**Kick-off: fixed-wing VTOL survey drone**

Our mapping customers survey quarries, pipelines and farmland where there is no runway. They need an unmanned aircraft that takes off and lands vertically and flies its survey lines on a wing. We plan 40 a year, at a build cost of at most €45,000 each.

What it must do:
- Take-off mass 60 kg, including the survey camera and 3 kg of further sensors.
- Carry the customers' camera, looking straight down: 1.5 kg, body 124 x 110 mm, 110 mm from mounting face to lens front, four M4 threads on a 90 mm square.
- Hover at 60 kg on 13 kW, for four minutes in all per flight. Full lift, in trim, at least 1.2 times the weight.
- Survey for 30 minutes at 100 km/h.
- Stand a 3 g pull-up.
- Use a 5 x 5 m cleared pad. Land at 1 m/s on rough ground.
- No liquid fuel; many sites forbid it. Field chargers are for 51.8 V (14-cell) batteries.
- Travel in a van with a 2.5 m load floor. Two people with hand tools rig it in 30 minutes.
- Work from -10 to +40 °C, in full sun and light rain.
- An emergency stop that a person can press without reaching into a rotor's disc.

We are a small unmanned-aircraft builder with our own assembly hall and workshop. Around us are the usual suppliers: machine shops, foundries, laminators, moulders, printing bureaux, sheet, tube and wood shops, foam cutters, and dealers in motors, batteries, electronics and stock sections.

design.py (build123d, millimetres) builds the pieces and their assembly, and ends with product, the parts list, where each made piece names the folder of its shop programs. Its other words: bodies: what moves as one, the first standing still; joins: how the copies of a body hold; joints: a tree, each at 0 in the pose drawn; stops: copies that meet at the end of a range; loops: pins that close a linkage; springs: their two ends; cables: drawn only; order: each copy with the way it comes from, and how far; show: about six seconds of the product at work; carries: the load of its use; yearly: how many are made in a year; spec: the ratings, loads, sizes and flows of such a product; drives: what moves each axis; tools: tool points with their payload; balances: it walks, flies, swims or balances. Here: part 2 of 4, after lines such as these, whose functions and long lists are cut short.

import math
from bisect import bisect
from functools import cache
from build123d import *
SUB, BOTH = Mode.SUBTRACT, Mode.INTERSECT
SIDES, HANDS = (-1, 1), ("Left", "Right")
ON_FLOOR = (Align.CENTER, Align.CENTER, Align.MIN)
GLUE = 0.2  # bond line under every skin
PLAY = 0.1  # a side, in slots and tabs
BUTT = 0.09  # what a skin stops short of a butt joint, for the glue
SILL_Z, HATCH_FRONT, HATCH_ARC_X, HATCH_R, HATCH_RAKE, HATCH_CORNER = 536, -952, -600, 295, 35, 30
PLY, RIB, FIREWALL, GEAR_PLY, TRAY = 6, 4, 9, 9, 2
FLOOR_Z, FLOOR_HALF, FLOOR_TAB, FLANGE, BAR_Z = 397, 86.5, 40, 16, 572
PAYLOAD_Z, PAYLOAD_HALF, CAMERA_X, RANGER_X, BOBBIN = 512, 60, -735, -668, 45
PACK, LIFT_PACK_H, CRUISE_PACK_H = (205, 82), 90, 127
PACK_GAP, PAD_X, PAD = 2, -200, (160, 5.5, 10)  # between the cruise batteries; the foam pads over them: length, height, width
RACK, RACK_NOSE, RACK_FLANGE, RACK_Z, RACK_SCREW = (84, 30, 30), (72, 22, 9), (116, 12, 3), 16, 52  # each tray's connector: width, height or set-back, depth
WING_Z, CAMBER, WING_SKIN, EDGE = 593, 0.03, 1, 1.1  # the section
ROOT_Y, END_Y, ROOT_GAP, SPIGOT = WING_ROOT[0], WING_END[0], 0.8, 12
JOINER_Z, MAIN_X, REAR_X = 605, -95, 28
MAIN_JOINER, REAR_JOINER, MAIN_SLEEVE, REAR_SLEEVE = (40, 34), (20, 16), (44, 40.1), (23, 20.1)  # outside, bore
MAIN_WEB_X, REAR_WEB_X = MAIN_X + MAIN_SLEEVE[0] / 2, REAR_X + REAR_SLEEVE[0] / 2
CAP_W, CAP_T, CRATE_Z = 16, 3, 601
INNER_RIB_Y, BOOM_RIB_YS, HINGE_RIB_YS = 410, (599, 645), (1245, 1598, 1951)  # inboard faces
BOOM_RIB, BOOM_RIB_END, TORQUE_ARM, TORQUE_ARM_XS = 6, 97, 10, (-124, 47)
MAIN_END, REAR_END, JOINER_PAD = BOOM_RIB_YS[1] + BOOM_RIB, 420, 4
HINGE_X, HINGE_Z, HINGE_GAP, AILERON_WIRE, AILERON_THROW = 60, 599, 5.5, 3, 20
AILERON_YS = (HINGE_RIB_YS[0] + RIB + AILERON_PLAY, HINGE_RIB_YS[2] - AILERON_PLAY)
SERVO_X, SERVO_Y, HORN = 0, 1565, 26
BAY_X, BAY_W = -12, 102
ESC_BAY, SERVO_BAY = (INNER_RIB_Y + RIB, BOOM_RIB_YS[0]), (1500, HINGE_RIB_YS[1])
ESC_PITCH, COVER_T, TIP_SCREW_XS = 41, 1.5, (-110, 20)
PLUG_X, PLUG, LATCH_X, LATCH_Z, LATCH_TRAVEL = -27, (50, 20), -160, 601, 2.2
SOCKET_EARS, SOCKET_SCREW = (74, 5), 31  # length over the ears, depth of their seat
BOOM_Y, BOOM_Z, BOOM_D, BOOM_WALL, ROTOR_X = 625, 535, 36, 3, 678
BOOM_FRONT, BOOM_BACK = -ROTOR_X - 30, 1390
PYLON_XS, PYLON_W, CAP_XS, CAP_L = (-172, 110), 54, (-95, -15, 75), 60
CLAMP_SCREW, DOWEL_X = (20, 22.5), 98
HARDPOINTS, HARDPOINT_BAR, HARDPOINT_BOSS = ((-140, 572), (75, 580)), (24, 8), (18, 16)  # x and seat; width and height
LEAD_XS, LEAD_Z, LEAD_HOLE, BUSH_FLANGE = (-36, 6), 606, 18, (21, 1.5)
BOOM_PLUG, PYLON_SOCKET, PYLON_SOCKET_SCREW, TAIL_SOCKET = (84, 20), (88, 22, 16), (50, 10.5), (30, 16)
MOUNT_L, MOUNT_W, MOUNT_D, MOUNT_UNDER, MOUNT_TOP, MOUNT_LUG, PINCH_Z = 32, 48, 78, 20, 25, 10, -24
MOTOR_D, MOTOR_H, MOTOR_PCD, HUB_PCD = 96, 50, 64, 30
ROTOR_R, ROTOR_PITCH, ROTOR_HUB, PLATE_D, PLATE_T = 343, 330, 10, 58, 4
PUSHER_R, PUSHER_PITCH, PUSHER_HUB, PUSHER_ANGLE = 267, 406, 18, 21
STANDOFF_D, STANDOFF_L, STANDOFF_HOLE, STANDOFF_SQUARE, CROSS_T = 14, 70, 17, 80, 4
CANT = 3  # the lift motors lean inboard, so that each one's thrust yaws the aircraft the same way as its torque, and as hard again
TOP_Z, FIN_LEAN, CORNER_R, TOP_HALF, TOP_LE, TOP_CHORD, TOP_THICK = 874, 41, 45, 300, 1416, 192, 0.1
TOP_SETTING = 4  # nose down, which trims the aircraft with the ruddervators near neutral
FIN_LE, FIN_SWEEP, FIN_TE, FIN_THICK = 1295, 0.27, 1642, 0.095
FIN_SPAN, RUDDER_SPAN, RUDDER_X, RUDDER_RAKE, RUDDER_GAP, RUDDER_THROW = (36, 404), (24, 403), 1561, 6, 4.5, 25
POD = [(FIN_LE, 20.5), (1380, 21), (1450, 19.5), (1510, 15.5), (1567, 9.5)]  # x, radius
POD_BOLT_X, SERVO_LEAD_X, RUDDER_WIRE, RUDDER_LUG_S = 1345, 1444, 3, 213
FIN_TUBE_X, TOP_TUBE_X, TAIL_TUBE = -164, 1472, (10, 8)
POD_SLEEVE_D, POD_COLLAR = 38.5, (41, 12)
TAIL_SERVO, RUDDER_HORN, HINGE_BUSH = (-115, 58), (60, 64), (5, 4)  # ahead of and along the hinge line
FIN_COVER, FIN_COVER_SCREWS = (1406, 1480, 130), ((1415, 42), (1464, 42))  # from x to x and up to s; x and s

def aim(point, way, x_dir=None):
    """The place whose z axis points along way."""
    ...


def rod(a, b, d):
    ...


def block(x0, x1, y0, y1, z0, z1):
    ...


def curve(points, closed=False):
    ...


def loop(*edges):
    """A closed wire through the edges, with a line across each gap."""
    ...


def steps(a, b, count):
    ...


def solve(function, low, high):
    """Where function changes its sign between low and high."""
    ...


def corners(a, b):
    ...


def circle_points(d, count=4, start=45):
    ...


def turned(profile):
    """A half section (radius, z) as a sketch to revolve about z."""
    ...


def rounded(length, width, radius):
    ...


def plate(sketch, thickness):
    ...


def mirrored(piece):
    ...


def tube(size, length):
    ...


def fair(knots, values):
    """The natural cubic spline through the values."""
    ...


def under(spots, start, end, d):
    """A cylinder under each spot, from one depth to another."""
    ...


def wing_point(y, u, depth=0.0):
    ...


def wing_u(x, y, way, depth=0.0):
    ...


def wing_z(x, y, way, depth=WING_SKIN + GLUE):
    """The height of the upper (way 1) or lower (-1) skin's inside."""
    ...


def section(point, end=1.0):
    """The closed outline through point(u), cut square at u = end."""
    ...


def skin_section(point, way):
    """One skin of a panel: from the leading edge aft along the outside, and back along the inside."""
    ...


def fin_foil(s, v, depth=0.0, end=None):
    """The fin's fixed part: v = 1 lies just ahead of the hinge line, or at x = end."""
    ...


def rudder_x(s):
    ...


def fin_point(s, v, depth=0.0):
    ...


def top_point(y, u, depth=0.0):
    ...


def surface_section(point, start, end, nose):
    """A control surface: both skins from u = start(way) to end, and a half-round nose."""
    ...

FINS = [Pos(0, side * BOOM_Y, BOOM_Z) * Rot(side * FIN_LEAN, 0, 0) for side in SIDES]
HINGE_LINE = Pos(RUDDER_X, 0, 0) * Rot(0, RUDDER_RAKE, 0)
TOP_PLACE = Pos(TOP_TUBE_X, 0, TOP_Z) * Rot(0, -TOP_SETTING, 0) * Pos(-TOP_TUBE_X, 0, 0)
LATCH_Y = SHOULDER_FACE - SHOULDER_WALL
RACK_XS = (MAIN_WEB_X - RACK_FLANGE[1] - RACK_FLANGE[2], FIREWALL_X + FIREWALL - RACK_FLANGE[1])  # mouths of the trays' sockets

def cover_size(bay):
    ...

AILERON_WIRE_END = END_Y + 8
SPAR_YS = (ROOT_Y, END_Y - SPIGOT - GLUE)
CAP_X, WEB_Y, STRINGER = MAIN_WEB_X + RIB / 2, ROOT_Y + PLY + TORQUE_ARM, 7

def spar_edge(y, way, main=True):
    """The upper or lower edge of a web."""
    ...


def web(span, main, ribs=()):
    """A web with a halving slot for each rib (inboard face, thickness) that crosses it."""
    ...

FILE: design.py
def make_inner_web():  # the caps and the sleeve run on through the boom ribs, so that these stay whole
    return web((WEB_Y, BOOM_RIB_YS[0]), True)


def make_main_web():
    return web((MAIN_END, SPAR_YS[1]), True, [(y, RIB) for y in HINGE_RIB_YS])


def make_rear_web():
    return web((WEB_Y, SPAR_YS[1]), False, [(y, BOOM_RIB) for y in BOOM_RIB_YS] + [(y, RIB) for y in HINGE_RIB_YS])


def make_bay_stringer():  # under the upper skin, over the controllers
    tops = [(y, wing_z(BAY_X + RIB / 2, y, 1, WING_SKIN + 0.05)) for y in ESC_BAY]
    with BuildSketch() as side:
        Polygon(*[(y, z - STRINGER) for y, z in tops], *tops[::-1], align=None)
    return plate(side.sketch, RIB)


def make_spar_cap():
    with BuildPart() as cap:
        Box(CAP_W, CAP_T, 1900)
    return cap.part


def cap_place(side, way):
    a, b = (Vector(CAP_X, side * y, spar_edge(y, way) + way * CAP_T / 2) for y in SPAR_YS)
    return aim((a + b) / 2, b - a, (1, 0, 0))


def rib_line(y, thickness, sleeves=0, webs=(), windows=(), ends=(-300, 300)):
    """A rib between two stations, with the notches for the caps, holes for the sleeves, halving slots for the webs, and windows."""
    out = y + thickness
    with BuildSketch() as rib:
        add(Face(section(lambda u: Vector((p := wing_point(out, u, WING_SKIN + GLUE)).X, p.Z), 0.965)))
        with Locations((sum(ends) / 2, WING_Z)):
            Rectangle(ends[1] - ends[0], 200, mode=BOTH)
        for x in webs:
            with Locations((x + RIB / 2, CRATE_Z - 25)):
                Rectangle(RIB + PLAY, 50, mode=SUB)
        with Locations(*[(CAP_X, spar_edge(out, way) + way * 10) for way in SIDES]):
            Rectangle(CAP_W + 2 * PLAY, 20, mode=SUB)
        for x, sleeve in ((MAIN_X, MAIN_SLEEVE), (REAR_X, REAR_SLEEVE))[:sleeves]:
            with Locations((x, JOINER_Z)):
                Circle(sleeve[0] / 2 + PLAY, mode=SUB)
        for x0, x1 in windows:
            low, high = max(wing_z(x, y, -1) for x in (x0 + 6, x1 - 6)) + 7, min(wing_z(x, y, 1) for x in (x0 + 6, x1 - 6)) - 7
            with Locations(((x0 + x1) / 2, (low + high) / 2)):
                RectangleRounded(x1 - x0, high - low, 5, mode=SUB)
    return rib.sketch


def make_root_rib():
    with BuildSketch() as rib:
        add(rib_line(ROOT_Y, PLY, 2))
        with Locations((PLUG_X, JOINER_Z)):
            RectangleRounded(PLUG[0] + 2 * PLAY, PLUG[1] + 2 * PLAY, 3, mode=SUB)
        with Locations((LATCH_X, LATCH_Z)):
            Circle(3.1, mode=SUB)
    return plate(rib.sketch, PLY)


def make_torque_arm():
    """Takes the boom's tilting moment out of the main sleeve and hands it to the rear joiner."""
    x0, x1 = TORQUE_ARM_XS
    with BuildSketch() as arm:
        add(rib_line(ROOT_Y + PLY, TORQUE_ARM, 2))
        with Locations(((x0 + x1) / 2, JOINER_Z)):
            SlotOverall(x1 - x0, 2 * (MAIN_X - x0) + 2, mode=BOTH)
        with Locations((PLUG_X, JOINER_Z)):
            RectangleRounded(PLUG[0] + 16, PLUG[1] + 6, 3, mode=SUB)
    return plate(arm.sketch, TORQUE_ARM)


def make_inner_rib():  # stands between the webs; the rear web shuts its fork round the rear sleeve
    with BuildSketch() as rib:
        add(rib_line(INNER_RIB_Y, RIB, 2, windows=[(-56, 8)], ends=(MAIN_WEB_X + RIB, REAR_WEB_X)))
        with Locations((REAR_X + 10, JOINER_Z)):
            Rectangle(20, REAR_SLEEVE[0] + 2 * PLAY, mode=SUB)
    return plate(rib.sketch, RIB)


def boom_rib(y):
    """Bonded all round the main sleeve, which is the inner wing's torque tube."""
    with BuildSketch() as rib:
        add(rib_line(y, BOOM_RIB, 1, [REAR_WEB_X], [(-198, -162)], (-300, BOOM_RIB_END)))
        with Locations(*[(x, z + HARDPOINT_BOSS[1] + HARDPOINT_BAR[1] / 2) for x, z in HARDPOINTS]):
            Rectangle(HARDPOINT_BAR[0] + 2 * PLAY, HARDPOINT_BAR[1] + 2 * PLAY, mode=SUB)
        with Locations(*[(x, LEAD_Z) for x in LEAD_XS]):
            Circle(LEAD_HOLE / 2, mode=SUB)
    return plate(rib.sketch, BOOM_RIB)


def make_inner_boom_rib():
    return boom_rib(BOOM_RIB_YS[0])


def make_outer_boom_rib():
    return boom_rib(BOOM_RIB_YS[1])


def hinge_rib(y, windows, eye=False):
    with BuildSketch() as rib:
        add(rib_line(y, RIB, 0, [MAIN_WEB_X, REAR_WEB_X], windows, (CAP_X - CAP_W / 2, 300)))
        if eye:
            with Locations((HINGE_X - 8 + 100, HINGE_Z)):
                Rectangle(200, 100, mode=SUB)
            with Locations((HINGE_X - 4, HINGE_Z)):
                SlotOverall(18, 10)
        with Locations((HINGE_X, HINGE_Z)):
            Circle(AILERON_WIRE / 2 + 0.05, mode=SUB)
    return plate(rib.sketch, RIB)


def make_inner_hinge_rib():
    return hinge_rib(HINGE_RIB_YS[0], [(-52, 26)])


def make_servo_rib():
    return hinge_rib(HINGE_RIB_YS[1], [(-52, 16)], True)


def make_outer_hinge_rib():
    return hinge_rib(HINGE_RIB_YS[2], [])


def sleeve_stop(sleeve):
    with BuildSketch() as disc:
        Circle(sleeve[0] / 2 - 0.5)
    return plate(disc.sketch, RIB)


def make_sleeve_stop():
    return sleeve_stop(REAR_SLEEVE)


def make_main_sleeve_stop():
    return sleeve_stop(MAIN_SLEEVE)


def joiner_pad(joiner):
    """Soft foam on a sleeve's stop: it centres the joiner, and lets the wing go home whatever the lengths add up to."""
    with BuildSketch() as disc:
        Circle(joiner[0] / 2 - 0.5)
    return plate(disc.sketch, JOINER_PAD)


def make_main_joiner_pad():
    return joiner_pad(MAIN_JOINER)


def make_rear_joiner_pad():
    return joiner_pad(REAR_JOINER)


# Cores of rigid foam, 32 kg/m3: the skins are bonded to them all over, so that they keep their section, don't buckle, and are lapped at the leading edge

def wing_inside(y, u):
    return wing_point(y, u, WING_SKIN + GLUE)


def core_sizes(surface, span, front, back, groove=None):
    """A core lies within surface(y, u) over the span, between two edges x(y) (none: the leading edge); a groove for leads is (x, width, top)."""
    span = (span[0] + GLUE, span[1] - GLUE)
    return dict(surface=surface, span=span, front=[front(y) + GLUE if front else surface(y, 0).X - 1 for y in span], back=[back(y) - GLUE for y in span], groove=groove)


def core(surface, span, front, back, groove):
    with BuildPart() as foam:
        add(Solid.make_loft([section(lambda u: surface(y, u), 0.98) for y in span], True))
        with BuildSketch():
            Polygon(*zip(back, span), *zip(front[::-1], span[::-1]), align=None)
        extrude(amount=2 * WING_Z, both=True, mode=BOTH)
        if groove:
            x, width, top = groove
            add(block(x - width / 2, x + width / 2, span[0] - 1, span[1] + 1, top - 60, top), mode=SUB)
    return foam.part


def upright(x):
    return lambda y: x


def near_trailing_edge(y):
    return wing_inside(y, 0.96).X


AILERON_LEAD_X = LEAD_XS[0] + 6.3
BOX, LEAD_GROOVE = (upright(CAP_X + CAP_W / 2), upright(REAR_WEB_X)), (AILERON_LEAD_X, 14, 609)
WING_CORES = {
    "inner nose core": core_sizes(wing_inside, (WEB_Y + 3, BOOM_RIB_YS[0]), None, upright(MAIN_X - MAIN_SLEEVE[0] / 2)),
    "outer nose core": core_sizes(wing_inside, (MAIN_END + RIB, SPAR_YS[1]), None, upright(CAP_X - CAP_W / 2)),
    "root box core": core_sizes(wing_inside, (WEB_Y, INNER_RIB_Y), BOX[0], upright(REAR_X - REAR_SLEEVE[0] / 2), (PLUG_X, 48, 615)),
    "middle box core": core_sizes(wing_inside, (MAIN_END + 2, HINGE_RIB_YS[0]), *BOX, LEAD_GROOVE),
    "outer box core": core_sizes(wing_inside, (HINGE_RIB_YS[0] + RIB, SERVO_BAY[0]), *BOX, LEAD_GROOVE),
    "tip box core": core_sizes(wing_inside, (HINGE_RIB_YS[1] + RIB, HINGE_RIB_YS[2]), *BOX),
    "inner rear core": core_sizes(wing_inside, (WEB_Y, BOOM_RIB_YS[0]), upright(REAR_WEB_X + RIB), near_trailing_edge),
    "outer rear core": core_sizes(wing_inside, (MAIN_END, HINGE_RIB_YS[0]), upright(REAR_WEB_X + RIB), near_trailing_edge),
}


def make_right_inner_nose_core():
    return core(**WING_CORES["inner nose core"])


def make_left_inner_nose_core():
    return mirrored(make_right_inner_nose_core())


def make_right_outer_nose_core():
    return core(**WING_CORES["outer nose core"])


def make_left_outer_nose_core():
    return mirrored(make_right_outer_nose_core())


def make_right_root_box_core():
    return core(**WING_CORES["root box core"])


def make_left_root_box_core():
    return mirrored(make_right_root_box_core())


def make_right_middle_box_core():
    return core(**WING_CORES["middle box core"])


def make_left_middle_box_core():
    return mirrored(make_right_middle_box_core())


def make_right_outer_box_core():
    return core(**WING_CORES["outer box core"])


def make_left_outer_box_core():
    return mirrored(make_right_outer_box_core())


def make_right_tip_box_core():
    return core(**WING_CORES["tip box core"])


def make_left_tip_box_core():
    return mirrored(make_right_tip_box_core())


def make_right_inner_rear_core():
    return core(**WING_CORES["inner rear core"])


def make_left_inner_rear_core():
    return mirrored(make_right_inner_rear_core())


def make_right_outer_rear_core():
    return core(**WING_CORES["outer rear core"])


def make_left_outer_rear_core():
    return mirrored(make_right_outer_rear_core())


def make_hardpoint():
    """A bar through both boom ribs, whose boss reaches down into the pylon."""
    (d, h), (w, t) = HARDPOINT_BOSS, HARDPOINT_BAR
    with BuildPart() as hard:
        Cylinder(d / 2 - 0.03, h, align=ON_FLOOR)
        chamfer(hard.edges().sort_by(Axis.Z)[0], 0.5)
        with Locations((0, 0, h)):
            Box(w, MAIN_END - BOOM_RIB_YS[0], t, align=ON_FLOOR)
        Hole(3)
    return hard.part


@cache
def bay_level(bay):
    """The flat under a bay's frame: its height at BAY_X and its slope."""
    xs = steps(BAY_X - BAY_W / 2, BAY_X + BAY_W / 2, 4)
    heights = [max(wing_z(x, y, -1, WING_SKIN + 0.1) for y in bay) for x in xs]
    slope = (heights[-1] - heights[0]) / BAY_W
    return max(z - slope * (x - BAY_X) for x, z in zip(xs, heights)), math.degrees(math.atan(slope))


def bay_place(bay, side):
    z, slope = bay_level(bay)
    return Pos(BAY_X, side * sum(bay) / 2, z) * Rot(0, -slope, 0)


def cover_screws(bay):
    width, length = cover_size(bay)
    return corners(width / 2 - 12, length / 2 - 6)


def bay_frame(bay):
    width, length = cover_size(bay)
    with BuildSketch() as frame:
        Rectangle(BAY_W, bay[1] - bay[0])
        RectangleRounded(width - 10, length - 26, 4, mode=SUB)
        with Locations(*cover_screws(bay)):
            Circle(1.1, mode=SUB)
    return plate(frame.sketch, PLY)


def make_controller_frame():
    return bay_frame(ESC_BAY)


def make_servo_frame():
    return bay_frame(SERVO_BAY)


ESC, ESC_HOLES, ESC_FINS, ESC_FAN = (38, 120, 32), ((0, -50), (0, 50)), 14, 35


def make_controller_plate():  # shuts each controller's fins into a duct: its fan draws through the grille, and the air leaves at both ends
    with BuildSketch() as cover:
        RectangleRounded(*cover_size(ESC_BAY), 8)
        with Locations(*cover_screws(ESC_BAY), *[(way * ESC_PITCH / 2 + x, y) for way in SIDES for x, y in ESC_HOLES]):
            Circle(1.7, mode=SUB)
        with GridLocations(ESC_PITCH, 0, 2, 1):
            with GridLocations(0, 8.5, 1, 4):
                SlotOverall(ESC_FAN - 1, 6.5, mode=SUB)
            with GridLocations(0, ESC[1] + 10, 1, 2), GridLocations(0, 8.5, 1, 2):
                SlotOverall(ESC_FAN + 1, 6.5, mode=SUB)
    return plate(cover.sketch, COVER_T)


SERVO_LUG_Z, SERVO_HOLES = (-10, -7.5), [(x, y) for x in (-13.75, 34.25) for y in (-5, 5)]  # standard servo: lugs 48 x 10


def servo_on_cover(side):
    return aim((SERVO_X - BAY_X, side * (SERVO_Y - sum(SERVO_BAY) / 2), 10), (0, side, 0), (-1, 0, 0))


def servo_posts(low):
    """Two posts under the servo's lugs, with their pilot holes, in the servo's coordinates."""
    posts = [block(x0, x1, -10, 10, low, SERVO_LUG_Z[0]) for x0, x1 in ((-18, -10.3), (30.8, 38.5))]
    return posts, [rod((x, y, SERVO_LUG_Z[0] - 9), (x, y, SERVO_LUG_Z[0] + 1), 2.3) for x, y in SERVO_HOLES]


@cache
def make_right_servo_cover():
    posts, pilots = servo_posts(-22)
    with BuildPart() as cover:
        with BuildSketch():
            RectangleRounded(*cover_size(SERVO_BAY), 8)
            with Locations(*cover_screws(SERVO_BAY)):
                Circle(1.7, mode=SUB)
            with Locations((SERVO_X - BAY_X, SERVO_Y + 3.5 - sum(SERVO_BAY) / 2)):
                RectangleRounded(24, 7, 2, mode=SUB)
        extrude(amount=-COVER_T)
        add([servo_on_cover(1) * post for post in posts])
        add([servo_on_cover(1) * pilot for pilot in pilots], mode=SUB)
    return cover.part


def make_left_servo_cover():
    return mirrored(make_right_servo_cover())


# Ailerons, each in two lengths
HORN_YS, AILERON_JOINT, AILERON_PEGS = (SERVO_Y + 2, SERVO_Y + 6), HINGE_RIB_YS[1] + RIB + 0.6, ((HINGE_X + 14, 7), (HINGE_X + 36, 5))


def aileron_loft(y0, y1, depth=0.0):
    return Solid.make_loft([surface_section(lambda u: wing_point(y, u, depth), lambda way: wing_u(HINGE_X, y, way, depth), 0.975 if depth else 1, 1) for y in (y0, y1)], True)


def mid_z(x, y):
    return (wing_z(x, y, 1) + wing_z(x, y, -1)) / 2


def aileron_bores(y):
    """The hinge bore, and a hole to let the powder out."""
    return [rod((HINGE_X, AILERON_YS[0] - 1, HINGE_Z), (HINGE_X, AILERON_YS[1] + 1, HINGE_Z), AILERON_WIRE + 0.3),
            rod((HINGE_X + 18, y - 12, mid_z(HINGE_X + 18, y)), (HINGE_X + 18, y + 12, mid_z(HINGE_X + 18, y)), 7)]


def aileron_pegs(grow):
    return [rod((x, AILERON_JOINT - 2, mid_z(x, AILERON_JOINT)), (x, AILERON_JOINT + 10 + 2 * grow, mid_z(x, AILERON_JOINT)), d + 2 * grow) for x, d in AILERON_PEGS]


@cache
def make_right_inner_aileron():
    with BuildPart() as aileron:
        add(aileron_loft(AILERON_YS[0], AILERON_JOINT))
        add(aileron_loft(AILERON_YS[0] + 6, HORN_YS[0] - 4, 1), mode=SUB)
        add(block(HINGE_X - 20, HINGE_X + 6, HINGE_RIB_YS[1] - 0.6, AILERON_JOINT + 1, 570, 630), mode=SUB)
        with BuildSketch(Plane.XZ.offset(-HORN_YS[1])):
            Polygon((HINGE_X, HINGE_Z - 5), (HINGE_X, HINGE_Z - 12), (HINGE_X - 4, HINGE_Z - HORN), (HINGE_X + 3.5, HINGE_Z - HORN - 2), (HINGE_X + 30, HINGE_Z - 5), align=None)
            with Locations((HINGE_X, HINGE_Z - HORN)):
                Circle(4.5)
                Circle(1.55, mode=SUB)
        extrude(amount=HORN_YS[1] - HORN_YS[0])
        add(aileron_pegs(0))
        add(aileron_bores(AILERON_YS[0]), mode=SUB)
    return aileron.part


@cache
def make_right_outer_aileron():
    with BuildPart() as aileron:
        add(aileron_loft(AILERON_JOINT, AILERON_YS[1]))
        add(aileron_loft(AILERON_JOINT + 13, AILERON_YS[1] - 6, 1), mode=SUB)
        add(aileron_pegs(GLUE) + aileron_bores(AILERON_YS[1]), mode=SUB)
    return aileron.part


def make_left_inner_aileron():
    return mirrored(make_right_inner_aileron())


def make_left_outer_aileron():
    return mirrored(make_right_outer_aileron())


def wire(d, length):
    with BuildPart() as part:
        Cylinder(d / 2, length, align=ON_FLOOR)
    return part.part


AILERON_WIRE_L = AILERON_WIRE_END - HINGE_RIB_YS[0]


def make_aileron_wire():
    return wire(AILERON_WIRE, AILERON_WIRE_L)


# Wing latch: z points out along the wing from the inside of the shoulder's wall, y up
LATCH_SCREW_XS, LATCH_BODY, SLIDER_T, SLIDER_HEAD, SPRING_L = (-12.5, 12.5), (33, 37, 12), 5, (16, -11, 7), 10
LATCH_WALL = ROOT_Y - LATCH_Y  # the wing goes home against the shoulder, past the point where the slider drops
LATCH_PIN = [(0, -16), (2, -16), (5, -7.2), (5, -SLIDER_T - 0.2), (3.5, -SLIDER_T - 0.2), (3.5, ROOT_GAP + 0.4), (5, ROOT_GAP + 0.4), (5, LATCH_WALL), (2.3, LATCH_WALL),
             (2.3, LATCH_WALL + 2), (3, LATCH_WALL + 2), (3, LATCH_WALL + 16.3), (2.3, LATCH_WALL + 17), (0, LATCH_WALL + 17)]


def make_latch_pin():
    with BuildPart() as pin:
        revolve(turned(LATCH_PIN))
    return pin.part


def slider_channel():
    width, low, high = SLIDER_HEAD
    with BuildSketch() as channel:
        with Locations((0, (low + high + LATCH_TRAVEL) / 2)):
            RectangleRounded(width + 0.4, high + LATCH_TRAVEL - low, 1.6)
        with Locations((0, high + SPRING_L / 2 - 1)):
            Rectangle(5.4, SPRING_L + 2)
        with Locations((0, high + SPRING_L - 1.6)):
            SlotOverall(8.6, 3.2)
        with Locations((0, low - 6)):
            RectangleRounded(8.4, 18, 1.6)
    return channel.sketch


def make_latch_housing():
    with BuildPart() as housing:
        with BuildSketch():
            with Locations((0, 1)):
                RectangleRounded(*LATCH_BODY[:2], 4)
        extrude(amount=-LATCH_BODY[2])
        extrude(slider_channel(), amount=-SLIDER_T - 0.2, mode=SUB)
        Hole(5.1)
        with Locations(*[(x, 0) for x in LATCH_SCREW_XS]):
            Hole(1.5)
    return housing.part


def make_latch_slider():
    width, low, high = SLIDER_HEAD
    with BuildSketch() as slider:
        with Locations((0, (low + high) / 2)):
            RectangleRounded(width, high - low, 2)
        with Locations((0, low - 10)):
            RectangleRounded(8, 26, 2)
        with Locations((0, -LATCH_TRAVEL)):
            SlotOverall(11.6, 10.4, rotation=90, mode=SUB)
    return plate(slider.sketch, SLIDER_T)


LATCH_SPRING = dict(wire=0.5, outer=4.6, active_coils=7, free_length=13.5, fitted_length=SPRING_L)


def make_latch_spring():
    return tube((LATCH_SPRING["outer"], LATCH_SPRING["outer"] - 2 * LATCH_SPRING["wire"]), SPRING_L)


def keyed(size, depth, grow=0.0):
    """The nose of a blind-mate plug, with a lead-in at its tip; grown, it is the room in the socket."""
    with BuildPart() as nose:
        with BuildSketch():
            Trapezoid(size[0] + 2 * grow, size[1] + 2 * grow, 78)
        extrude(amount=depth + grow)
        if not grow:
            chamfer(nose.edges().group_by(Axis.Z)[-1], 2)
    return nose.part


def make_wing_socket():
    length, seat = SOCKET_EARS
    with BuildPart() as socket:
        extrude(rounded(*PLUG, 3), amount=-16)
        with BuildSketch(Plane.XY.offset(-seat)):
            RectangleRounded(length, PLUG[1], 3)
            with Locations(*pair(SOCKET_SCREW)):
                Circle(1.8, mode=SUB)
        extrude(amount=2)
        add(Rot(0, 180, 0) * keyed((42, 13), 9, 0.2), mode=SUB)
    return socket.part


def make_wing_plug():
    with BuildPart() as plug:
        with BuildSketch():
            RectangleRounded(*PLUG, 3)
        extrude(amount=14)
        with Locations((0, 0, PLY + 1)):
            Box(PLUG[0] + 12, PLUG[1] + 4, 2)
        add(Rot(0, 180, 0) * keyed((42, 13), 9))
    return plug.part


# ---------------------------------------------------------------- booms, about their own axis
# The booms are ground carbon tube, which its maker cuts to length and drills; the aluminium that touches them is anodised

def boom_holes():
    """x, angle from the top, diameter; in the right boom"""
    holes = [(way * ROTOR_X, angle - CANT, d) for way in SIDES for angle, d in ((0, LEAD_HOLE), (-90, 5.2), (90, 5.2))]
    holes += [(x, 0, LEAD_HOLE) for x in LEAD_XS] + [(DOWEL_X, 0, 5.1)]
    return holes + [(POD_BOLT_X, turn - FIN_LEAN, 4.2) for turn in (0, 180)]


def radial(angle):
    return Vector(0, math.sin(math.radians(angle)), math.cos(math.radians(angle)))


def make_right_boom():
    with BuildPart() as boom:
        with BuildSketch(Plane.YZ.offset(BOOM_FRONT)):
            Circle(BOOM_D / 2)
            Circle(BOOM_D / 2 - BOOM_WALL, mode=SUB)
        extrude(amount=BOOM_BACK - BOOM_FRONT)
        add([rod(Vector(x, 0, 0) + radial(angle) * 10, Vector(x, 0, 0) + radial(angle) * 20, d) for x, angle, d in boom_holes()], mode=SUB)
    return boom.part


def make_left_boom():
    return mirrored(make_right_boom())


PLUG_L, NOSE_CAP_L, NOSE_CAP = 12, 30, (6, 12, 5)  # radius of the cap's flat, length of its barrel, depth of its screw's seat


def make_boom_plug():
    with BuildPart() as plug:
        Cylinder(BOOM_D / 2 - BOOM_WALL - 0.1, PLUG_L, align=ON_FLOOR)
        chamfer(plug.edges().filter_by(GeomType.CIRCLE), 0.5)
        Hole(2)
    return plug.part


def make_boom_cap():
    crown, barrel, seat = NOSE_CAP
    with BuildPart() as cap:
        with BuildSketch(Plane.XZ):
            with BuildLine():
                Polyline((crown, NOSE_CAP_L), (0, NOSE_CAP_L), (0, 0), (BOOM_D / 2, 0), (BOOM_D / 2, barrel))
                TangentArc((BOOM_D / 2, barrel), (crown, NOSE_CAP_L), tangent=(0, 1))
            make_face()
        revolve()
        with Locations((0, 0, NOSE_CAP_L)):
            CounterBoreHole(2.25, 4, seat)
    return cap.part


SPLIT, BORE_D, CAP_R, CAP_SEAT = 0.5, BOOM_D + 0.1, 22, 7  # half the clamps' gap; H8 bore
CLAMP_SCREWS = [(x + dx, y) for x in CAP_XS for dx, y in corners(*CLAMP_SCREW)]
PYLON_POCKET, PYLON_FLOOR, PYLON_WAIST, PYLON_LEDGE, PYLON_WEB, DOWEL_HOLE = (-124, 58, 34), 22.5, 40, 16, 6, 4.98
CONNECTOR_X, SEAT_SLACK = sum(LEAD_XS) / 2, (0, 2)  # the front seat locates the pylon; the rear one is a slot
SOCKET_SCREWS = [(CONNECTOR_X + way * PYLON_SOCKET_SCREW[0], way * PYLON_SOCKET_SCREW[1]) for way in SIDES]


def pylon_side():
    """The pylon from the side: its top follows the wing's underside."""
    x0, x1 = PYLON_XS
    top = [(x, round(wing_z(x, BOOM_Y - PYLON_W / 2, -1, 0) - BOOM_Z - 0.3, 1)) for x in (x1, 40, -30, -80, -115, -145, x0)]
    with BuildSketch() as side:
        Polygon((x0, top[-1][1] - 4), (x0 + 24, 14), (x0 + 36, SPLIT), (x1, SPLIT), *top, align=None)
    return side.sketch


def pylon_waists():
    with BuildSketch() as waists:
        with Locations(*[(-2, side * (PYLON_WAIST / 2 + 9)) for side in SIDES]):
            RectangleRounded(256, 18, 8.5)
    return waists.sketch


def pylon_pocket():
    x0, x1, width = PYLON_POCKET
    with BuildSketch() as pocket:
        with Locations(((x0 + x1) / 2, 0)):
            RectangleRounded(x1 - x0, width, 8.5)
    return pocket.sketch


def pylon_slot():
    with BuildSketch() as slot:
        with Locations((CONNECTOR_X, 0)):
            SlotOverall(BOOM_PLUG[0] + 4, BOOM_PLUG[1] + 4)
    return slot.sketch


def pylon_seat(x, slack):
    with BuildSketch() as seat:
        with Locations((x, 0)):
            if slack:
                SlotCenterToCenter(slack, HARDPOINT_BOSS[0])
            else:
                Circle(HARDPOINT_BOSS[0] / 2)
    return seat.sketch


def make_pylon():
    with BuildPart() as pylon:
        extrude(Plane.XZ.offset(-PYLON_W / 2) * pylon_side(), amount=PYLON_W, dir=(0, -1, 0))
        add(rod((PYLON_XS[0], 0, 0), (PYLON_XS[1], 0, 0), BORE_D), mode=SUB)
        extrude(Pos(0, 0, PYLON_LEDGE) * pylon_waists(), amount=50, mode=SUB)
        extrude(Pos(0, 0, PYLON_FLOOR) * pylon_pocket(), amount=50, mode=SUB)
        extrude(pylon_slot(), amount=50, mode=SUB)
        add([rod((x, y, 10), (x, y, PYLON_FLOOR), 3) for x, y in SOCKET_SCREWS], mode=SUB)
        for (x, z), slack in zip(HARDPOINTS, SEAT_SLACK):
            seat = z - BOOM_Z
            extrude(Pos(0, 0, seat) * pylon_seat(x, slack), amount=30, mode=SUB)
            add([rod((x, 0, 0), (x, 0, seat), 6.6), rod((x, 0, 0), (x, 0, seat - PYLON_WEB), 11)], mode=SUB)
        add([rod((x, y, 0), (x, y, 17), 4) for x, y in CLAMP_SCREWS] + [rod((DOWEL_X, 0, 10), (DOWEL_X, 0, 60), DOWEL_HOLE)], mode=SUB)
    return pylon.part


BOOM_NOSE, TAIL_NOSE = ((70, 14), 9), ((16, 11), 9)


def make_boom_connector():  # bonded on the boom; its two spigots line the holes for the leads
    top = PYLON_FLOOR - 0.3
    with BuildPart() as plug:
        with BuildSketch():
            with Locations((CONNECTOR_X, 0)):
                SlotOverall(*BOOM_PLUG)
        extrude(amount=top)
        add(rod((-100, 0, 0), (100, 0, 0), BOOM_D + 0.1), mode=SUB)
        add([rod((x, 0, 12), (x, 0, top), LEAD_HOLE - 0.1) for x in LEAD_XS] + [Pos(CONNECTOR_X, 0, top) * keyed(*BOOM_NOSE)])
        add([rod((x, 0, 0), (x, 0, top - 1), LEAD_HOLE - 2) for x in LEAD_XS], mode=SUB)
    return plug.part


def make_pylon_socket():  # floats on its two screws
    with BuildPart() as socket:
        with BuildSketch():
            RectangleRounded(2 * PYLON_SOCKET_SCREW[0] + 10, 2 * PYLON_SOCKET_SCREW[1] + 9, 4)
            with Locations(*pair(*PYLON_SOCKET_SCREW)):
                Circle(1.9, mode=SUB)
        extrude(amount=2)
        extrude(rounded(*PYLON_SOCKET[:2], 3), amount=PYLON_SOCKET[2])
        add(keyed(*BOOM_NOSE, 0.2), mode=SUB)
    return socket.part


def make_tail_plug():  # in the end of the boom
    with BuildPart() as plug:
        add([rod((0, 0, -14), (0, 0, 0), BOOM_D - 2 * BOOM_WALL - 0.2), keyed(*TAIL_NOSE)])
    return plug.part


def make_tail_socket():  # in the fin's pod
    with BuildPart() as socket:
        Cylinder(TAIL_SOCKET[0] / 2, TAIL_SOCKET[1], align=ON_FLOOR)
        add(keyed(*TAIL_NOSE, 0.4), mode=SUB)
    return socket.part

def cap_end(bore=True):
    lean = math.acos(CAP_R / math.hypot(PYLON_W / 2, CAP_SEAT + 1)) + math.atan2(CAP_SEAT + 1, PYLON_W / 2)
    y, z = CAP_R * math.cos(lean), -CAP_R * math.sin(lean)
    with BuildSketch() as end:
        with BuildLine():
            Polyline((-y, z), (-PYLON_W / 2, -CAP_SEAT - 1), (-PYLON_W / 2, -SPLIT), (PYLON_W / 2, -SPLIT), (PYLON_W / 2, -CAP_SEAT - 1), (y, z))
            ThreePointArc((y, z), (0, -CAP_R), (-y, z))
        make_face()
        if bore:
            Circle(BORE_D / 2, mode=SUB)
    return end.sketch


def cap_seats():
    with BuildSketch(Plane.XY.offset(-CAP_SEAT)) as seats:
        with Locations(*corners(CLAMP_SCREW[0], CLAMP_SCREW[1] + 6)):
            SlotCenterToCenter(12, 8, rotation=90)
    return seats.sketch


def make_clamp_cap():
    with BuildPart() as cap:
        extrude(Plane.YZ.offset(-CAP_L / 2) * cap_end(), amount=CAP_L, dir=(1, 0, 0))
        extrude(cap_seats(), amount=-20, mode=SUB)
        with Locations(*corners(*CLAMP_SCREW)):
            Hole(2.25)
    return cap.part


MOUNT_BOTTOM, MOUNT_STEP, MOUNT_FLAT, SLIT = -28.5, -19.5, 13.5, 3
BUSH_SEAT = (BUSH_FLANGE[0] + 1, BUSH_FLANGE[1] + 0.2)


def mount_end():
    half = MOUNT_W / 2
    with BuildSketch() as end:
        right = [(MOUNT_LUG, MOUNT_BOTTOM), (MOUNT_LUG, MOUNT_STEP), (MOUNT_FLAT, MOUNT_STEP), (half, MOUNT_STEP + half - MOUNT_FLAT), (half, MOUNT_UNDER)]
        Polygon(*right, *[(-y, z) for y, z in right[::-1]], align=None)
    return end.sketch


def make_motor_mount():
    with BuildPart() as mount:
        extrude(Plane.YZ.offset(-MOUNT_L / 2) * mount_end(), amount=MOUNT_L, dir=(1, 0, 0))
        with Locations((0, 0, MOUNT_UNDER)):
            Cylinder(MOUNT_D / 2, MOUNT_TOP - MOUNT_UNDER, align=ON_FLOOR)
        add([rod((-20, 0, 0), (20, 0, 0), BORE_D), block(-20, 20, -SLIT / 2, SLIT / 2, -30, -10), rod((0, 0, 10), (0, 0, 30), LEAD_HOLE)], mode=SUB)
        add(aim((MOUNT_L / 2 - 0.5, 0, 0), (1, 0, 0)) * Solid.make_cone(BORE_D / 2, BORE_D / 2 + 0.5, 0.5), mode=SUB)
        add([rod((0, -30, 0), (0, 30, 0), 5), rod((0, -20, PINCH_Z), (0, 0, PINCH_Z), 4), rod((0, 0, PINCH_Z), (0, 20, PINCH_Z), 4.5)], mode=SUB)
        add(rod((0, 0, MOUNT_TOP - BUSH_SEAT[1]), (0, 0, 30), BUSH_SEAT[0]), mode=SUB)
        with Locations(*[(x, y, MOUNT_TOP) for x, y in circle_points(MOTOR_PCD)]):
            Hole(2.75, MOUNT_TOP - MOUNT_UNDER)
    return mount.part


def make_rotor_plate():
    with BuildSketch() as disc:
        Circle(PLATE_D / 2)
        with Locations(*circle_points(HUB_PCD)):
            Circle(2.25, mode=SUB)
        with Locations(*circle_points(42, start=0)):
            Circle(4, mode=SUB)
        Circle(2, mode=SUB)
    return plate(disc.sketch, PLATE_T)


def make_pusher_standoff():
    with BuildPart() as post:
        Cylinder(STANDOFF_D / 2, STANDOFF_L, align=ON_FLOOR)
        chamfer(post.edges().filter_by(GeomType.CIRCLE), 0.5)
        add([rod((0, 0, 0), (0, 0, STANDOFF_HOLE), 6), rod((0, 0, STANDOFF_L - STANDOFF_HOLE), (0, 0, STANDOFF_L), 6)], mode=SUB)
    return post.part


PUSHER_MOTOR_HOLES = circle_points(MOTOR_PCD, start=0)


def make_pusher_cross():
    with BuildSketch() as cross:
        Circle(MOUNT_D / 2)
        for angle in (45, 135):
            SlotCenterToCenter(STANDOFF_SQUARE * math.sqrt(2), 17, rotation=angle)
        Circle(16, mode=SUB)
        with Locations(*PUSHER_MOTOR_HOLES):
            Circle(2.75, mode=SUB)
        with Locations(*corners(STANDOFF_SQUARE / 2, STANDOFF_SQUARE / 2)):
            Circle(3.3, mode=SUB)
    return plate(cross.sketch, CROSS_T)


SPINNER, SPINNER_SEAT = (50, -26, 58), 40  # radius, rim and tip from the rotor plate's face; seat of its screw


def make_spinner():
    radius, rim, tip = SPINNER
    with BuildPart() as spinner:
        with BuildSketch(Plane.XZ):
            with BuildLine():
                ThreePointArc((radius, rim), (radius - 13, 24), (5.5, tip))
                Polyline((5.5, tip), (4, tip), (4, SPINNER_SEAT), (2.25, SPINNER_SEAT), (2.25, 0), (7, 0), (7, tip - 4))
                ThreePointArc((7, tip - 4), (radius - 14.8, 23), (radius - 2, rim))
                Line((radius - 2, rim), (radius, rim))
            make_face()
        revolve()
        for side in SIDES:
            extrude(Plane.YZ.offset(side * 10) * Pos(0, rim) * rounded(40, 58, 10), amount=side * 50, mode=SUB)
    return spinner.part


# ---------------------------------------------------------------- tail: x as in the aircraft, z up the fin

def fin_skin(way):
    with BuildPart() as skin:
        add(Solid.make_loft([skin_section(lambda v, depth: fin_point(s, v, depth), way) for s in (FIN_SPAN[0] + BUTT, FIN_SPAN[1] - BUTT)], True))
    return skin.part


def fin_notch(grow):
    """The way in to a ruddervator's servo, on the right-hand face of each fin."""
    x0, x1, top = FIN_COVER
    with BuildSketch(Plane.XZ) as notch:
        with Locations(((x0 + x1) / 2, top / 2)):
            RectangleRounded(x1 - x0 + 2 * grow, top + 2 * grow, 6 + grow)
    return notch.sketch


def make_right_hand_fin_skin():
    with BuildPart() as skin:
        add(fin_skin(1))
        extrude(fin_notch(0), amount=-30, mode=SUB)
    return skin.part


def make_left_hand_fin_skin():
    return fin_skin(-1)


def make_top_skin():
    with BuildPart() as skin:
        add(Solid.make_loft([skin_section(lambda u, depth: top_point(y, u, depth), 1) for y in (BUTT - TOP_HALF, TOP_HALF - BUTT)], True))
    return skin.part


def fin_loft(s0, s1, depth=0.0, end=1.0):
    return Solid.make_loft([section(lambda v: fin_point(s, v, depth), end) for s in (s0, s1)], True)


def along_hinge(x, s0, s1, d, y=0.0):
    """A cylinder parallel to the hinge line and x behind it, between two stations of the fin."""
    rake = math.radians(RUDDER_RAKE)
    return HINGE_LINE * rod(*[(x, y, (s + x * math.sin(rake)) / math.cos(rake)) for s in (s0, s1)], d)


TAIL_SERVO_PLACE = HINGE_LINE * Pos(TAIL_SERVO[0], 0, TAIL_SERVO[1]) * Rot(0, 0, 180)
FIN_TUBE_SPAN, RUDDER_WIRE_SPAN, POD_FLOOR = (26, 420), (1, 412), 26
POD_SCREW = Pos(POD_BOLT_X, 0, -POD[1][1]) * Rot(180, 0, 0)
BUSH_SPANS = [(RUDDER_SPAN[0] + 0.3, RUDDER_SPAN[0] + 0.3 + HINGE_BUSH[1]), (RUDDER_SPAN[1] - 0.3 - HINGE_BUSH[1], RUDDER_SPAN[1] - 0.3)]


def fin_v(x, s):
    return solve(lambda v: fin_point(s, v).X - x, 0.1, 1)


def fin_spot(x, s):
    """A point of the fin's right-hand face and its outward normal."""
    v = fin_v(x, s)
    return fin_point(s, v), (fin_point(s, v) - fin_point(s, v, 1)).normalized()


FIN_SPOTS = [fin_spot(*place) for place in FIN_COVER_SCREWS]


def make_fin_cover():  # its tongue hooks under the skin, and the servo's arm comes out through its slot
    x0, x1, top = FIN_COVER

    def layer(outside, inside, span, inset):
        def row(s):
            vs = steps(fin_v(x0 + inset, s), fin_v(x1 - inset, s), 6)
            return loop(curve([fin_point(s, v, outside) for v in vs]), curve([fin_point(s, v, inside) for v in vs[::-1]]))
        return Solid.make_loft([row(s) for s in span], True)
    with BuildPart() as cover:
        add(layer(0, WING_SKIN, (FIN_SPAN[0] + 0.3, top), -1))
        extrude(fin_notch(-0.3), amount=-30, mode=BOTH)
        add(layer(WING_SKIN / 2, 2, (FIN_SPAN[0] + SPIGOT + 2, top - 2), 5))
        add(layer(WING_SKIN + GLUE, 3, (top - 8, top + 6), 12))
        add(under(FIN_SPOTS, -2, 3, 2.6), mode=SUB)
        extrude(HINGE_LINE * Plane.XZ.location * Pos(TAIL_SERVO[0], TAIL_SERVO[1] + 7) * rounded(27, 16, 3), amount=30, dir=(0, 1, 0), mode=SUB)
    return cover.part


def make_fin_pod():
    posts, pilots = servo_posts(-48)
    outline = [Vector(x, r) for x, r in POD]
    with BuildPart() as pod:
        with BuildSketch():
            add(Face(loop(Edge.make_spline(outline), Edge.make_line((POD[-1][0], 0), (FIN_LE, 0)))))
        revolve(axis=Axis.X)
        fillet(pod.edges().filter_by(GeomType.CIRCLE).sort_by(Axis.X)[-1], 5)
        add(fin_loft(4, FIN_SPAN[0]))
        add(fin_loft(FIN_SPAN[0], FIN_SPAN[0] + SPIGOT, WING_SKIN + GLUE, 0.985))
        add(along_hinge(0, RUDDER_SPAN[0] - 1, 60, 19.4), mode=SUB)
        add(along_hinge(0, 0, RUDDER_SPAN[0] - 0.8, 10))
        rooms = fin_loft(POD_FLOOR, 60, 2.8, 0.96).cut(block(POD_BOLT_X - 7, POD_BOLT_X + 7, -20, 20, 0, 70), block(1390, 1410, -20, 20, 0, 70))
        add(rooms, mode=SUB)
        add([TAIL_SERVO_PLACE * post for post in posts] + under(FIN_SPOTS, 2, 8, 6.5))
        add(rod((FIN_LE - 1, 0, 0), (BOOM_BACK, 0, 0), POD_SLEEVE_D + 0.3), mode=SUB)
        with BuildSketch():  # the tail socket's seat, and the room behind it
            r, seat = TAIL_SOCKET[0] / 2 + PLAY, BOOM_BACK + 0.3 + TAIL_SOCKET[1]
            Polygon((BOOM_BACK - 1, 0), (1535, 0), (1535, 11), (1490, 15), (seat + 3, 16), (seat + 3, r - 2), (seat, r - 2), (seat, r), (BOOM_BACK - 1, r), align=None)
        revolve(axis=Axis.X, mode=SUB)
        add([TAIL_SERVO_PLACE * pilot for pilot in pilots] + under(FIN_SPOTS, 0, 8, 1.75)
            + [rod((SERVO_LEAD_X, 0, 0), (SERVO_LEAD_X, 0, 30), 14), along_hinge(FIN_TUBE_X, FIN_TUBE_SPAN[0], 60, TAIL_TUBE[0] + 0.2), along_hinge(0, -15, 30, RUDDER_WIRE + 0.1),
               along_hinge(0, -15, RUDDER_WIRE_SPAN[0], 5), rod((POD_BOLT_X, 0, 10), (POD_BOLT_X, 0, 60), 5)], mode=SUB)
        with Locations(POD_SCREW):
            CounterSinkHole(2.15, 4.5, 10, 90)
    return pod.part


POD_SLEEVE_L, POD_SLEEVE_HOLES = BOOM_BACK - FIN_LE - 0.5, (4.3, 6)


def make_pod_sleeve():
    """Bonded into the pod, with its collar in view, and bored to slide on the boom; z runs aft from the pod's mouth."""
    r, bore, (collar, length) = POD_SLEEVE_D / 2, BORE_D / 2, POD_COLLAR
    with BuildPart() as sleeve:
        revolve(turned([(bore + 1, -length), (collar / 2, -length), (collar / 2, 0), (r, 0), (r, POD_SLEEVE_L), (bore, POD_SLEEVE_L), (bore, 1 - length)]))
        add([rod((0, 0, POD_BOLT_X - FIN_LE), (way * 30, 0, POD_BOLT_X - FIN_LE), d) for way, d in zip((1, -1), POD_SLEEVE_HOLES)], mode=SUB)
    return sleeve.part


def make_fin_spar():  # closes the fin ahead of the ruddervator
    def row(s):
        front, back = (solve(lambda v: fin_point(s, v).X - (rudder_x(s) - ahead), 0.5, 1) for ahead in (17, 10))
        return Wire.make_polygon([fin_point(s, v, WING_SKIN + GLUE) for v in (front, back, -back, -front)])
    with BuildPart() as spar:
        add(Solid.make_loft([row(FIN_SPAN[0] + SPIGOT), row(FIN_SPAN[1] - SPIGOT - 6)], True))
        with BuildSketch(Plane(HINGE_LINE * Pos(0, 0, RUDDER_LUG_S - 2))):
            with Locations((-5, 0)):
                SlotCenterToCenter(10, 6.4)
            Circle(RUDDER_WIRE / 2 + 0.05, mode=SUB)
        extrude(amount=4)
    return spar.part


def rudder_loft(s0, s1, depth=0.0):
    def row(s):
        f = (s - RUDDER_SPAN[0]) / (RUDDER_SPAN[1] - RUDDER_SPAN[0])

        def point(w):  # w runs from the hinge line, 1, to the trailing edge, 2
            ends = []
            for station in RUDDER_SPAN:
                x = rudder_x(station) + (FIN_TE - rudder_x(station)) * (abs(w) - 1)
                ends.append(fin_foil(station, math.copysign(1, w), 0, x))
            p = ends[0] * (1 - f) + ends[1] * f
            return Vector(p.real, p.imag - math.copysign(depth, w), s)
        return surface_section(point, lambda way: way, 1.8 if depth else 2, 1)
    return Solid.make_loft([row(s0), row(s1)], True)


def make_ruddervator():
    with BuildPart() as rudder:
        add(rudder_loft(*RUDDER_SPAN))
        room = rudder_loft(RUDDER_SPAN[0] + 2, RUDDER_SPAN[1] - 2, 1)
        solid = [(9, 0, 86), (34, RUDDER_HORN[0] - 4, RUDDER_HORN[1] + 4), (9, RUDDER_LUG_S - 9, RUDDER_LUG_S + 9), (9, 394, 420)]
        add(room.cut(*[HINGE_LINE * block(-12, x, -12, 12, z0, z1) for x, z0, z1 in solid]), mode=SUB)
        add(HINGE_LINE * block(-12, 4, -12, 12, RUDDER_LUG_S - 2.5, RUDDER_LUG_S + 2.5), mode=SUB)
        with BuildSketch(Plane(HINGE_LINE * Pos(0, 0, RUDDER_HORN[0]))):  # the horn, on the right-hand face
            Polygon((30, 3), (3.5, HORN + 2), (-4, HORN), (1, 13), (1, 3), align=None)
            with Locations((0, HORN)):
                Circle(4.5)
                Circle(1.55, mode=SUB)
        extrude(amount=RUDDER_HORN[1] - RUDDER_HORN[0])
        add([along_hinge(0, 0, 420, RUDDER_WIRE + 0.3), along_hinge(22, 10, 34, 7), along_hinge(20, 40, 80, 6),
             along_hinge(0, 0, BUSH_SPANS[0][1], HINGE_BUSH[0] + 0.1), along_hinge(0, BUSH_SPANS[1][0], 420, HINGE_BUSH[0] + 0.1)], mode=SUB)
    return rudder.part


def make_rudder_wire():
    return wire(RUDDER_WIRE, round((RUDDER_WIRE_SPAN[1] - RUDDER_WIRE_SPAN[0]) / math.cos(math.radians(RUDDER_RAKE))))


@cache
def make_right_tail_corner():
    """The bend from the fin into the top panel, in the aircraft's coordinates."""
    lean, back = math.radians(FIN_LEAN), TOP_LE + TOP_CHORD
    length, bend = (TOP_Z - BOOM_Z) / math.cos(lean), math.pi / 2 - lean
    start = length - CORNER_R * math.tan(bend / 2)
    centre = Vector(0, BOOM_Y - length * math.sin(lean) - CORNER_R * math.tan(bend / 2), TOP_Z - CORNER_R)
    rows = [(s, 0, (FINS[1] * Pos(0, 0, s)).position, lean) for s in (FIN_SPAN[1], (FIN_SPAN[1] + start) / 2)]
    rows += [(start + 19 * (1 - (1 - f) ** 2), f * f * (3 - 2 * f), centre + Vector(0, math.cos(lean + f * bend), math.sin(lean + f * bend)) * CORNER_R, lean + f * bend) for f in steps(0, 1, 3)]
    rows.append((0, 1, Vector(0, TOP_HALF, TOP_Z), math.pi / 2))

    def row(s, share, origin, angle, depth=0.0, end=1.0):
        def point(u):
            top = Rot(0, -TOP_SETTING, 0) * Pos(top_point(0, u, depth) - Vector(TOP_TUBE_X, 0, 0))
            p = fin_foil(s, u, depth, back) * (1 - share) + complex(TOP_TUBE_X + top.position.X, top.position.Z) * share
            return origin + Vector(p.real, p.imag * math.cos(angle), p.imag * math.sin(angle))
        return section(point, end)
    with BuildPart() as corner:
        add(Solid.make_loft([row(*r) for r in rows]))
        add([FINS[1] * fin_loft(FIN_SPAN[1] - SPIGOT, FIN_SPAN[1], WING_SKIN + GLUE, 0.985),
             TOP_PLACE * Solid.make_loft([section(lambda u: top_point(y, u, WING_SKIN + GLUE), 0.92) for y in (TOP_HALF - SPIGOT, TOP_HALF)], True)])
        add([FINS[1] * along_hinge(FIN_TUBE_X, 380, FIN_TUBE_SPAN[1], TAIL_TUBE[0] + 0.2), FINS[1] * along_hinge(0, 400, RUDDER_WIRE_SPAN[1] + 0.5, RUDDER_WIRE + 0.1),
             rod((TOP_TUBE_X, TOP_HALF - 20, TOP_Z), (TOP_TUBE_X, TOP_HALF + 15, TOP_Z), TAIL_TUBE[0] + 0.2), FINS[1] * block(1456, 1540, -4.5, 4.5, 380, start)], mode=SUB)
    return corner.part


def make_left_tail_corner():
    return mirrored(make_right_tail_corner())


# Cores of fin and top panel, ahead of and behind their tubes; y runs along the span

def fin_inside(s, v):
    p = fin_point(s, v, WING_SKIN + GLUE)
    return Vector(p.X, s, p.Y)


def top_inside(y, u):
    return top_point(y, u, WING_SKIN + GLUE)


def ahead_of_hinge(x):
    return lambda s: rudder_x(s) + x / math.cos(math.radians(RUDDER_RAKE))


TOP_CORE_SPAN = (SPIGOT - TOP_HALF, TOP_HALF - SPIGOT)
TAIL_CORES = {
    "Fin nose core": core_sizes(fin_inside, (FIN_SPAN[0] + SPIGOT, FIN_SPAN[1] - SPIGOT), None, ahead_of_hinge(FIN_TUBE_X - TAIL_TUBE[0] / 2)),
    "Fin core": core_sizes(fin_inside, (FIN_COVER[2] + 10, FIN_SPAN[1] - SPIGOT), ahead_of_hinge(FIN_TUBE_X + TAIL_TUBE[0] / 2), ahead_of_hinge(-17)),
    "Top nose core": core_sizes(top_inside, TOP_CORE_SPAN, None, upright(TOP_TUBE_X - TAIL_TUBE[0] / 2)),
    "Top core": core_sizes(top_inside, TOP_CORE_SPAN, upright(TOP_TUBE_X + TAIL_TUBE[0] / 2), upright(top_inside(0, 0.92).X)),
}


def make_fin_nose_core():
    return core(**TAIL_CORES["Fin nose core"])


def make_fin_core():
    return core(**TAIL_CORES["Fin core"])


def make_top_nose_core():
    return core(**TAIL_CORES["Top nose core"])


def make_top_core():
    return core(**TAIL_CORES["Top core"])


# ---------------------------------------------------------------- bought drives

BEARING_ZS, STACK, SLOTS = (9, 29), (12, 32), 24


@cache
def stator_core():
    with BuildPart() as core:
        with BuildSketch(Plane.XY.offset(STACK[0])):
            Circle(42)
            with PolarLocations(35, SLOTS):
                Rectangle(10, 4.6, mode=SUB)
            with PolarLocations(21.5, 6):
                Circle(4.5, mode=SUB)
        extrude(amount=STACK[1] - STACK[0])
    return core.part


@cache
def make_motor_stator():
    with BuildPart() as stator:
        revolve(turned([(0, 0), (38, 0), (38, 7), (15, 7), (15, 35), (12, 35), (12, BEARING_ZS[1]), (10.5, BEARING_ZS[1]), (10.5, BEARING_ZS[0] + 6), (12, BEARING_ZS[0] + 6), (12, 4), (0, 4)]))
        add(stator_core().cut(rod((0, 0, 0), (0, 0, 40), 28)))
        with Locations(*circle_points(MOTOR_PCD)):
            Hole(2.5, 7)
    return stator.part


@cache
def make_motor_winding():
    with BuildPart() as winding:
        with BuildSketch(Plane.XZ):
            with Locations((35, sum(STACK) / 2)):
                RectangleRounded(9, STACK[1] - STACK[0] + 8, 3)
        revolve()
        add(stator_core(), mode=SUB)
    return winding.part


@cache
def make_motor_bell():
    r = MOTOR_D / 2
    with BuildPart() as bell:
        revolve(turned([(0, 6), (7.5, 6), (7.5, BEARING_ZS[0]), (6, BEARING_ZS[0]), (6, 35), (7.5, 35), (7.5, 39), (24, 41), (42.6, 37), (42.6, 6), (r - 0.8, 6), (r, 6.8), (r, 38.5), (r - 1.5, 40),
                        (25, 44), (25, MOTOR_H), (5, MOTOR_H), (5, MOTOR_H + 8), (0, MOTOR_H + 8)]))
        with BuildSketch(Plane.XY.offset(36.5)) as windows:
            Circle(41.5)
            Circle(28, mode=SUB)
            with PolarLocations(35, 6):
                Rectangle(20, 8, mode=SUB)
            fillet(windows.vertices(), 3)
        extrude(amount=10, mode=SUB)
        with Locations(*[(x, y, MOTOR_H) for x, y in circle_points(HUB_PCD)]):
            Hole(2, 9)
    return bell.part


def make_bearing_inner():  # 6901-2RS
    return tube((15.8, 12), 6)


def make_bearing_outer():
    return tube((24, 16), 6)


BLADE = [(0, 0.4, 0.26), (0.13, 0.58, 0.18), (0.24, 0.92, 0.12), (0.34, 1, 0.1), (0.48, 0.91, 0.09), (0.64, 0.74, 0.09), (0.8, 0.55, 0.09), (0.93, 0.39, 0.09), (1, 0.19, 0.13)]  # station, chord, thickness


@cache
def propeller(radius, pitch, hub, chord, hand):
    """Two blades about z; hand 1 lifts toward +z when it turns anticlockwise."""
    stations, widths, thicknesses = zip(*BLADE)
    width, thickness = fair(stations, widths), fair(stations, thicknesses)

    def row(r):
        c, thick, share = width(r / radius) * chord, thickness(r / radius), min(1, max(0, r - 24) / 56)
        angle = math.atan(pitch / (2 * math.pi * max(r, 75))) * share * share * (3 - 2 * share)
        points = [complex(0.5 * math.cos(t) - 0.1, thick / 2 * math.sin(t) * (1 + 0.5 * math.cos(t)) + 0.04 * math.sin(t) ** 2) * c * complex(math.cos(angle), math.sin(angle)) for t in steps(0, 2 * math.pi, 16)]
        points = [Vector(r, hand * p.real, hub / 2 + p.imag - 0.5) for p in points]
        return loop(curve(points[:9]), curve(points[8:]))
    with BuildPart() as blade:
        add(Solid.make_loft([row(r) for r in steps(19, radius, 14)]))
    with BuildPart() as prop:
        Cylinder(24, hub, align=ON_FLOOR, rotation=(0, 0, 90))
        with PolarLocations(0, 2):
            add(blade.part)
        Hole(5.025)
        with Locations(*circle_points(HUB_PCD)):
            Hole(2.1)
    return prop.part


def make_anticlockwise_rotor():
    return propeller(ROTOR_R, ROTOR_PITCH, ROTOR_HUB, 56, 1)


def make_clockwise_rotor():
    return propeller(ROTOR_R, ROTOR_PITCH, ROTOR_HUB, 56, -1)


def make_pusher_propeller():
    return propeller(PUSHER_R, PUSHER_PITCH, PUSHER_HUB, 46, 1)


def make_servo_case():
    with BuildPart() as case:
        add(block(-10, 30.5, -10, 10, -38, 0))
        fillet(case.edges().filter_by(Axis.Z), 2)
        add(block(-17.5, 38, -9.5, 9.5, *SERVO_LUG_Z))
        Hole(3.03, 10)
        with Locations(*[(x, y, -5) for x, y in SERVO_HOLES]):
            Hole(1.6, 6)
    return case.part


def make_servo_output():  # 25-tooth spline
    with BuildPart() as output:
        revolve(turned([(0, -9.9), (3, -9.9), (3, 4.5), (1.5, 4.5), (1.5, -3), (0, -3)]))
    return output.part


def make_servo_arm():
    with BuildPart() as arm:
        with BuildSketch(Plane.XY.offset(1)):
            Circle(5.5)
            with Locations((HORN / 2, 0)):
                SlotCenterToCenter(HORN, 8)
            with Locations((HORN, 0)):
                Circle(1.5, mode=SUB)
        extrude(amount=5)
        add([rod((0, 0, 0), (0, 0, 4.5), 6), rod((0, 0, 4.5), (0, 0, 6), 3.2)], mode=SUB)
    return arm.part


BALL_W = 7


def make_link_ball():
    with BuildPart() as ball:
        Sphere(3)
        Cylinder(2.1, BALL_W)
        Hole(1.52)
    return ball.part


def pushrod(length):
    with BuildPart() as link:
        add([rod((x, 0, -1.75), (x, 0, 1.75), 9) for x in (0, length)] + [rod((3, 0, 0), (length - 3, 0, 0), 3), rod((4, 0, 0), (20, 0, 0), 4.6), rod((length - 20, 0, 0), (length - 4, 0, 0), 4.6)])
        with Locations((0, 0), (length, 0)):
            Sphere(3.04, mode=SUB)
    return link.part


# ---------------------------------------------------------------- bought electrics

def housing(length, width, height, holes, radius=3):
    """A case that stands on z = 0, with M3 holes in its underside."""
    with BuildPart() as case:
        with BuildSketch():
            RectangleRounded(length, width, radius)
        extrude(amount=height)
        add([rod((x, y, 0), (x, y, 6), 3) for x, y in holes], mode=SUB)
    return case.part


def pair(x, y=0):
    return ((-x, -y), (x, y))


BOARD, BOARD_HOLES, BOARD_LIFT = (100, 76, 1.6), corners(45, 33), 10
BOARD_PLUGS = {"lift in": (-27, 30), "cruise in": (1, 30), "left": (-16.25, -30), "right": (16.25, -30), "signals": (0, -15), "5 V": (44, 6), "stop": (-43, -24), "second stop": (44, -24), "camera": (-43, -12)}
PACK_YS, LIFT_PACK_YS = ([side * (PACK[1] + gap) / 2 for side in SIDES] for gap in (PACK_GAP, PLAY))  # the strap draws the lift batteries together
PACK_PLUG, LIFT_PLUG_Z, CRUISE_PLUG_Z, SOCKET_L = (14, 28, 14), 65, 17, 28  # heights over the batteries' underside
# tray, piece, place, holes
UNITS = [("payload", "GNSS receiver", (-872, 0), pair(15)), ("payload", "GNSS receiver", (-645, 0), pair(15)), ("payload", "Airspeed sensor", (-820, 0), pair(0, 11)),
         ("payload", "Radio", (-816, -37), pair(22)),
         ("avionics", "Autopilot", (-176, 52), pair(38, 15)), ("avionics", "Board spacer", (-280, 38), BOARD_HOLES),
         ("avionics", "Lift fuse", (-285, -39), pair(28)), ("avionics", "Lift contactor", (-200, -42), pair(18)), ("avionics", "Precharge resistor", (-137, -70), pair(19)),
         ("avionics", "Lift power module", (-285, -13), pair(18)), ("avionics", "Regulator", (-285, -70), pair(24)),
         ("avionics", "Key fuse", (-240, -62), pair(6)), ("avionics", "Precharge diode", (-137, -54), pair(8)),
         *[("cruise", "Battery socket", (0, y), pair(0, 11)) for y in PACK_YS],
         ("cruise", "Cruise fuse", (100, -62), pair(28)), ("cruise", "Cruise contactor", (95, -8), pair(18)), ("cruise", "Precharge resistor", (166, -8), pair(19)),
         ("cruise", "Cruise power module", (62, 62), pair(18)), ("cruise", "Cruise controller", (153, 54), pair(44)), ("cruise", "Regulator", (176, -60), pair(24)),
         ("cruise", "Key fuse", (132, -40), pair(6)), ("cruise", "Precharge diode", (172, -29), pair(8)),
         *[(tray, "Tray plug", (x - 0.5 - RACK[2] / 2, 0), pair(0, 30)) for tray, x in zip(("avionics", "cruise"), RACK_XS)]]
HOLES = {piece: holes for _, piece, _, holes in UNITS}
TRAY_ZS = {"payload": PAYLOAD_Z, "avionics": SILL_Z, "cruise": FLOOR_Z + TRAY}


def finned(length, width, height, holes):
    with BuildPart() as unit:
        add(housing(length, width, height, holes))
        with Locations((0, 0, height)), GridLocations(0, 6, 1, int(width / 6) - 1):
            Box(length, 3, 8, mode=SUB)
    return unit.part
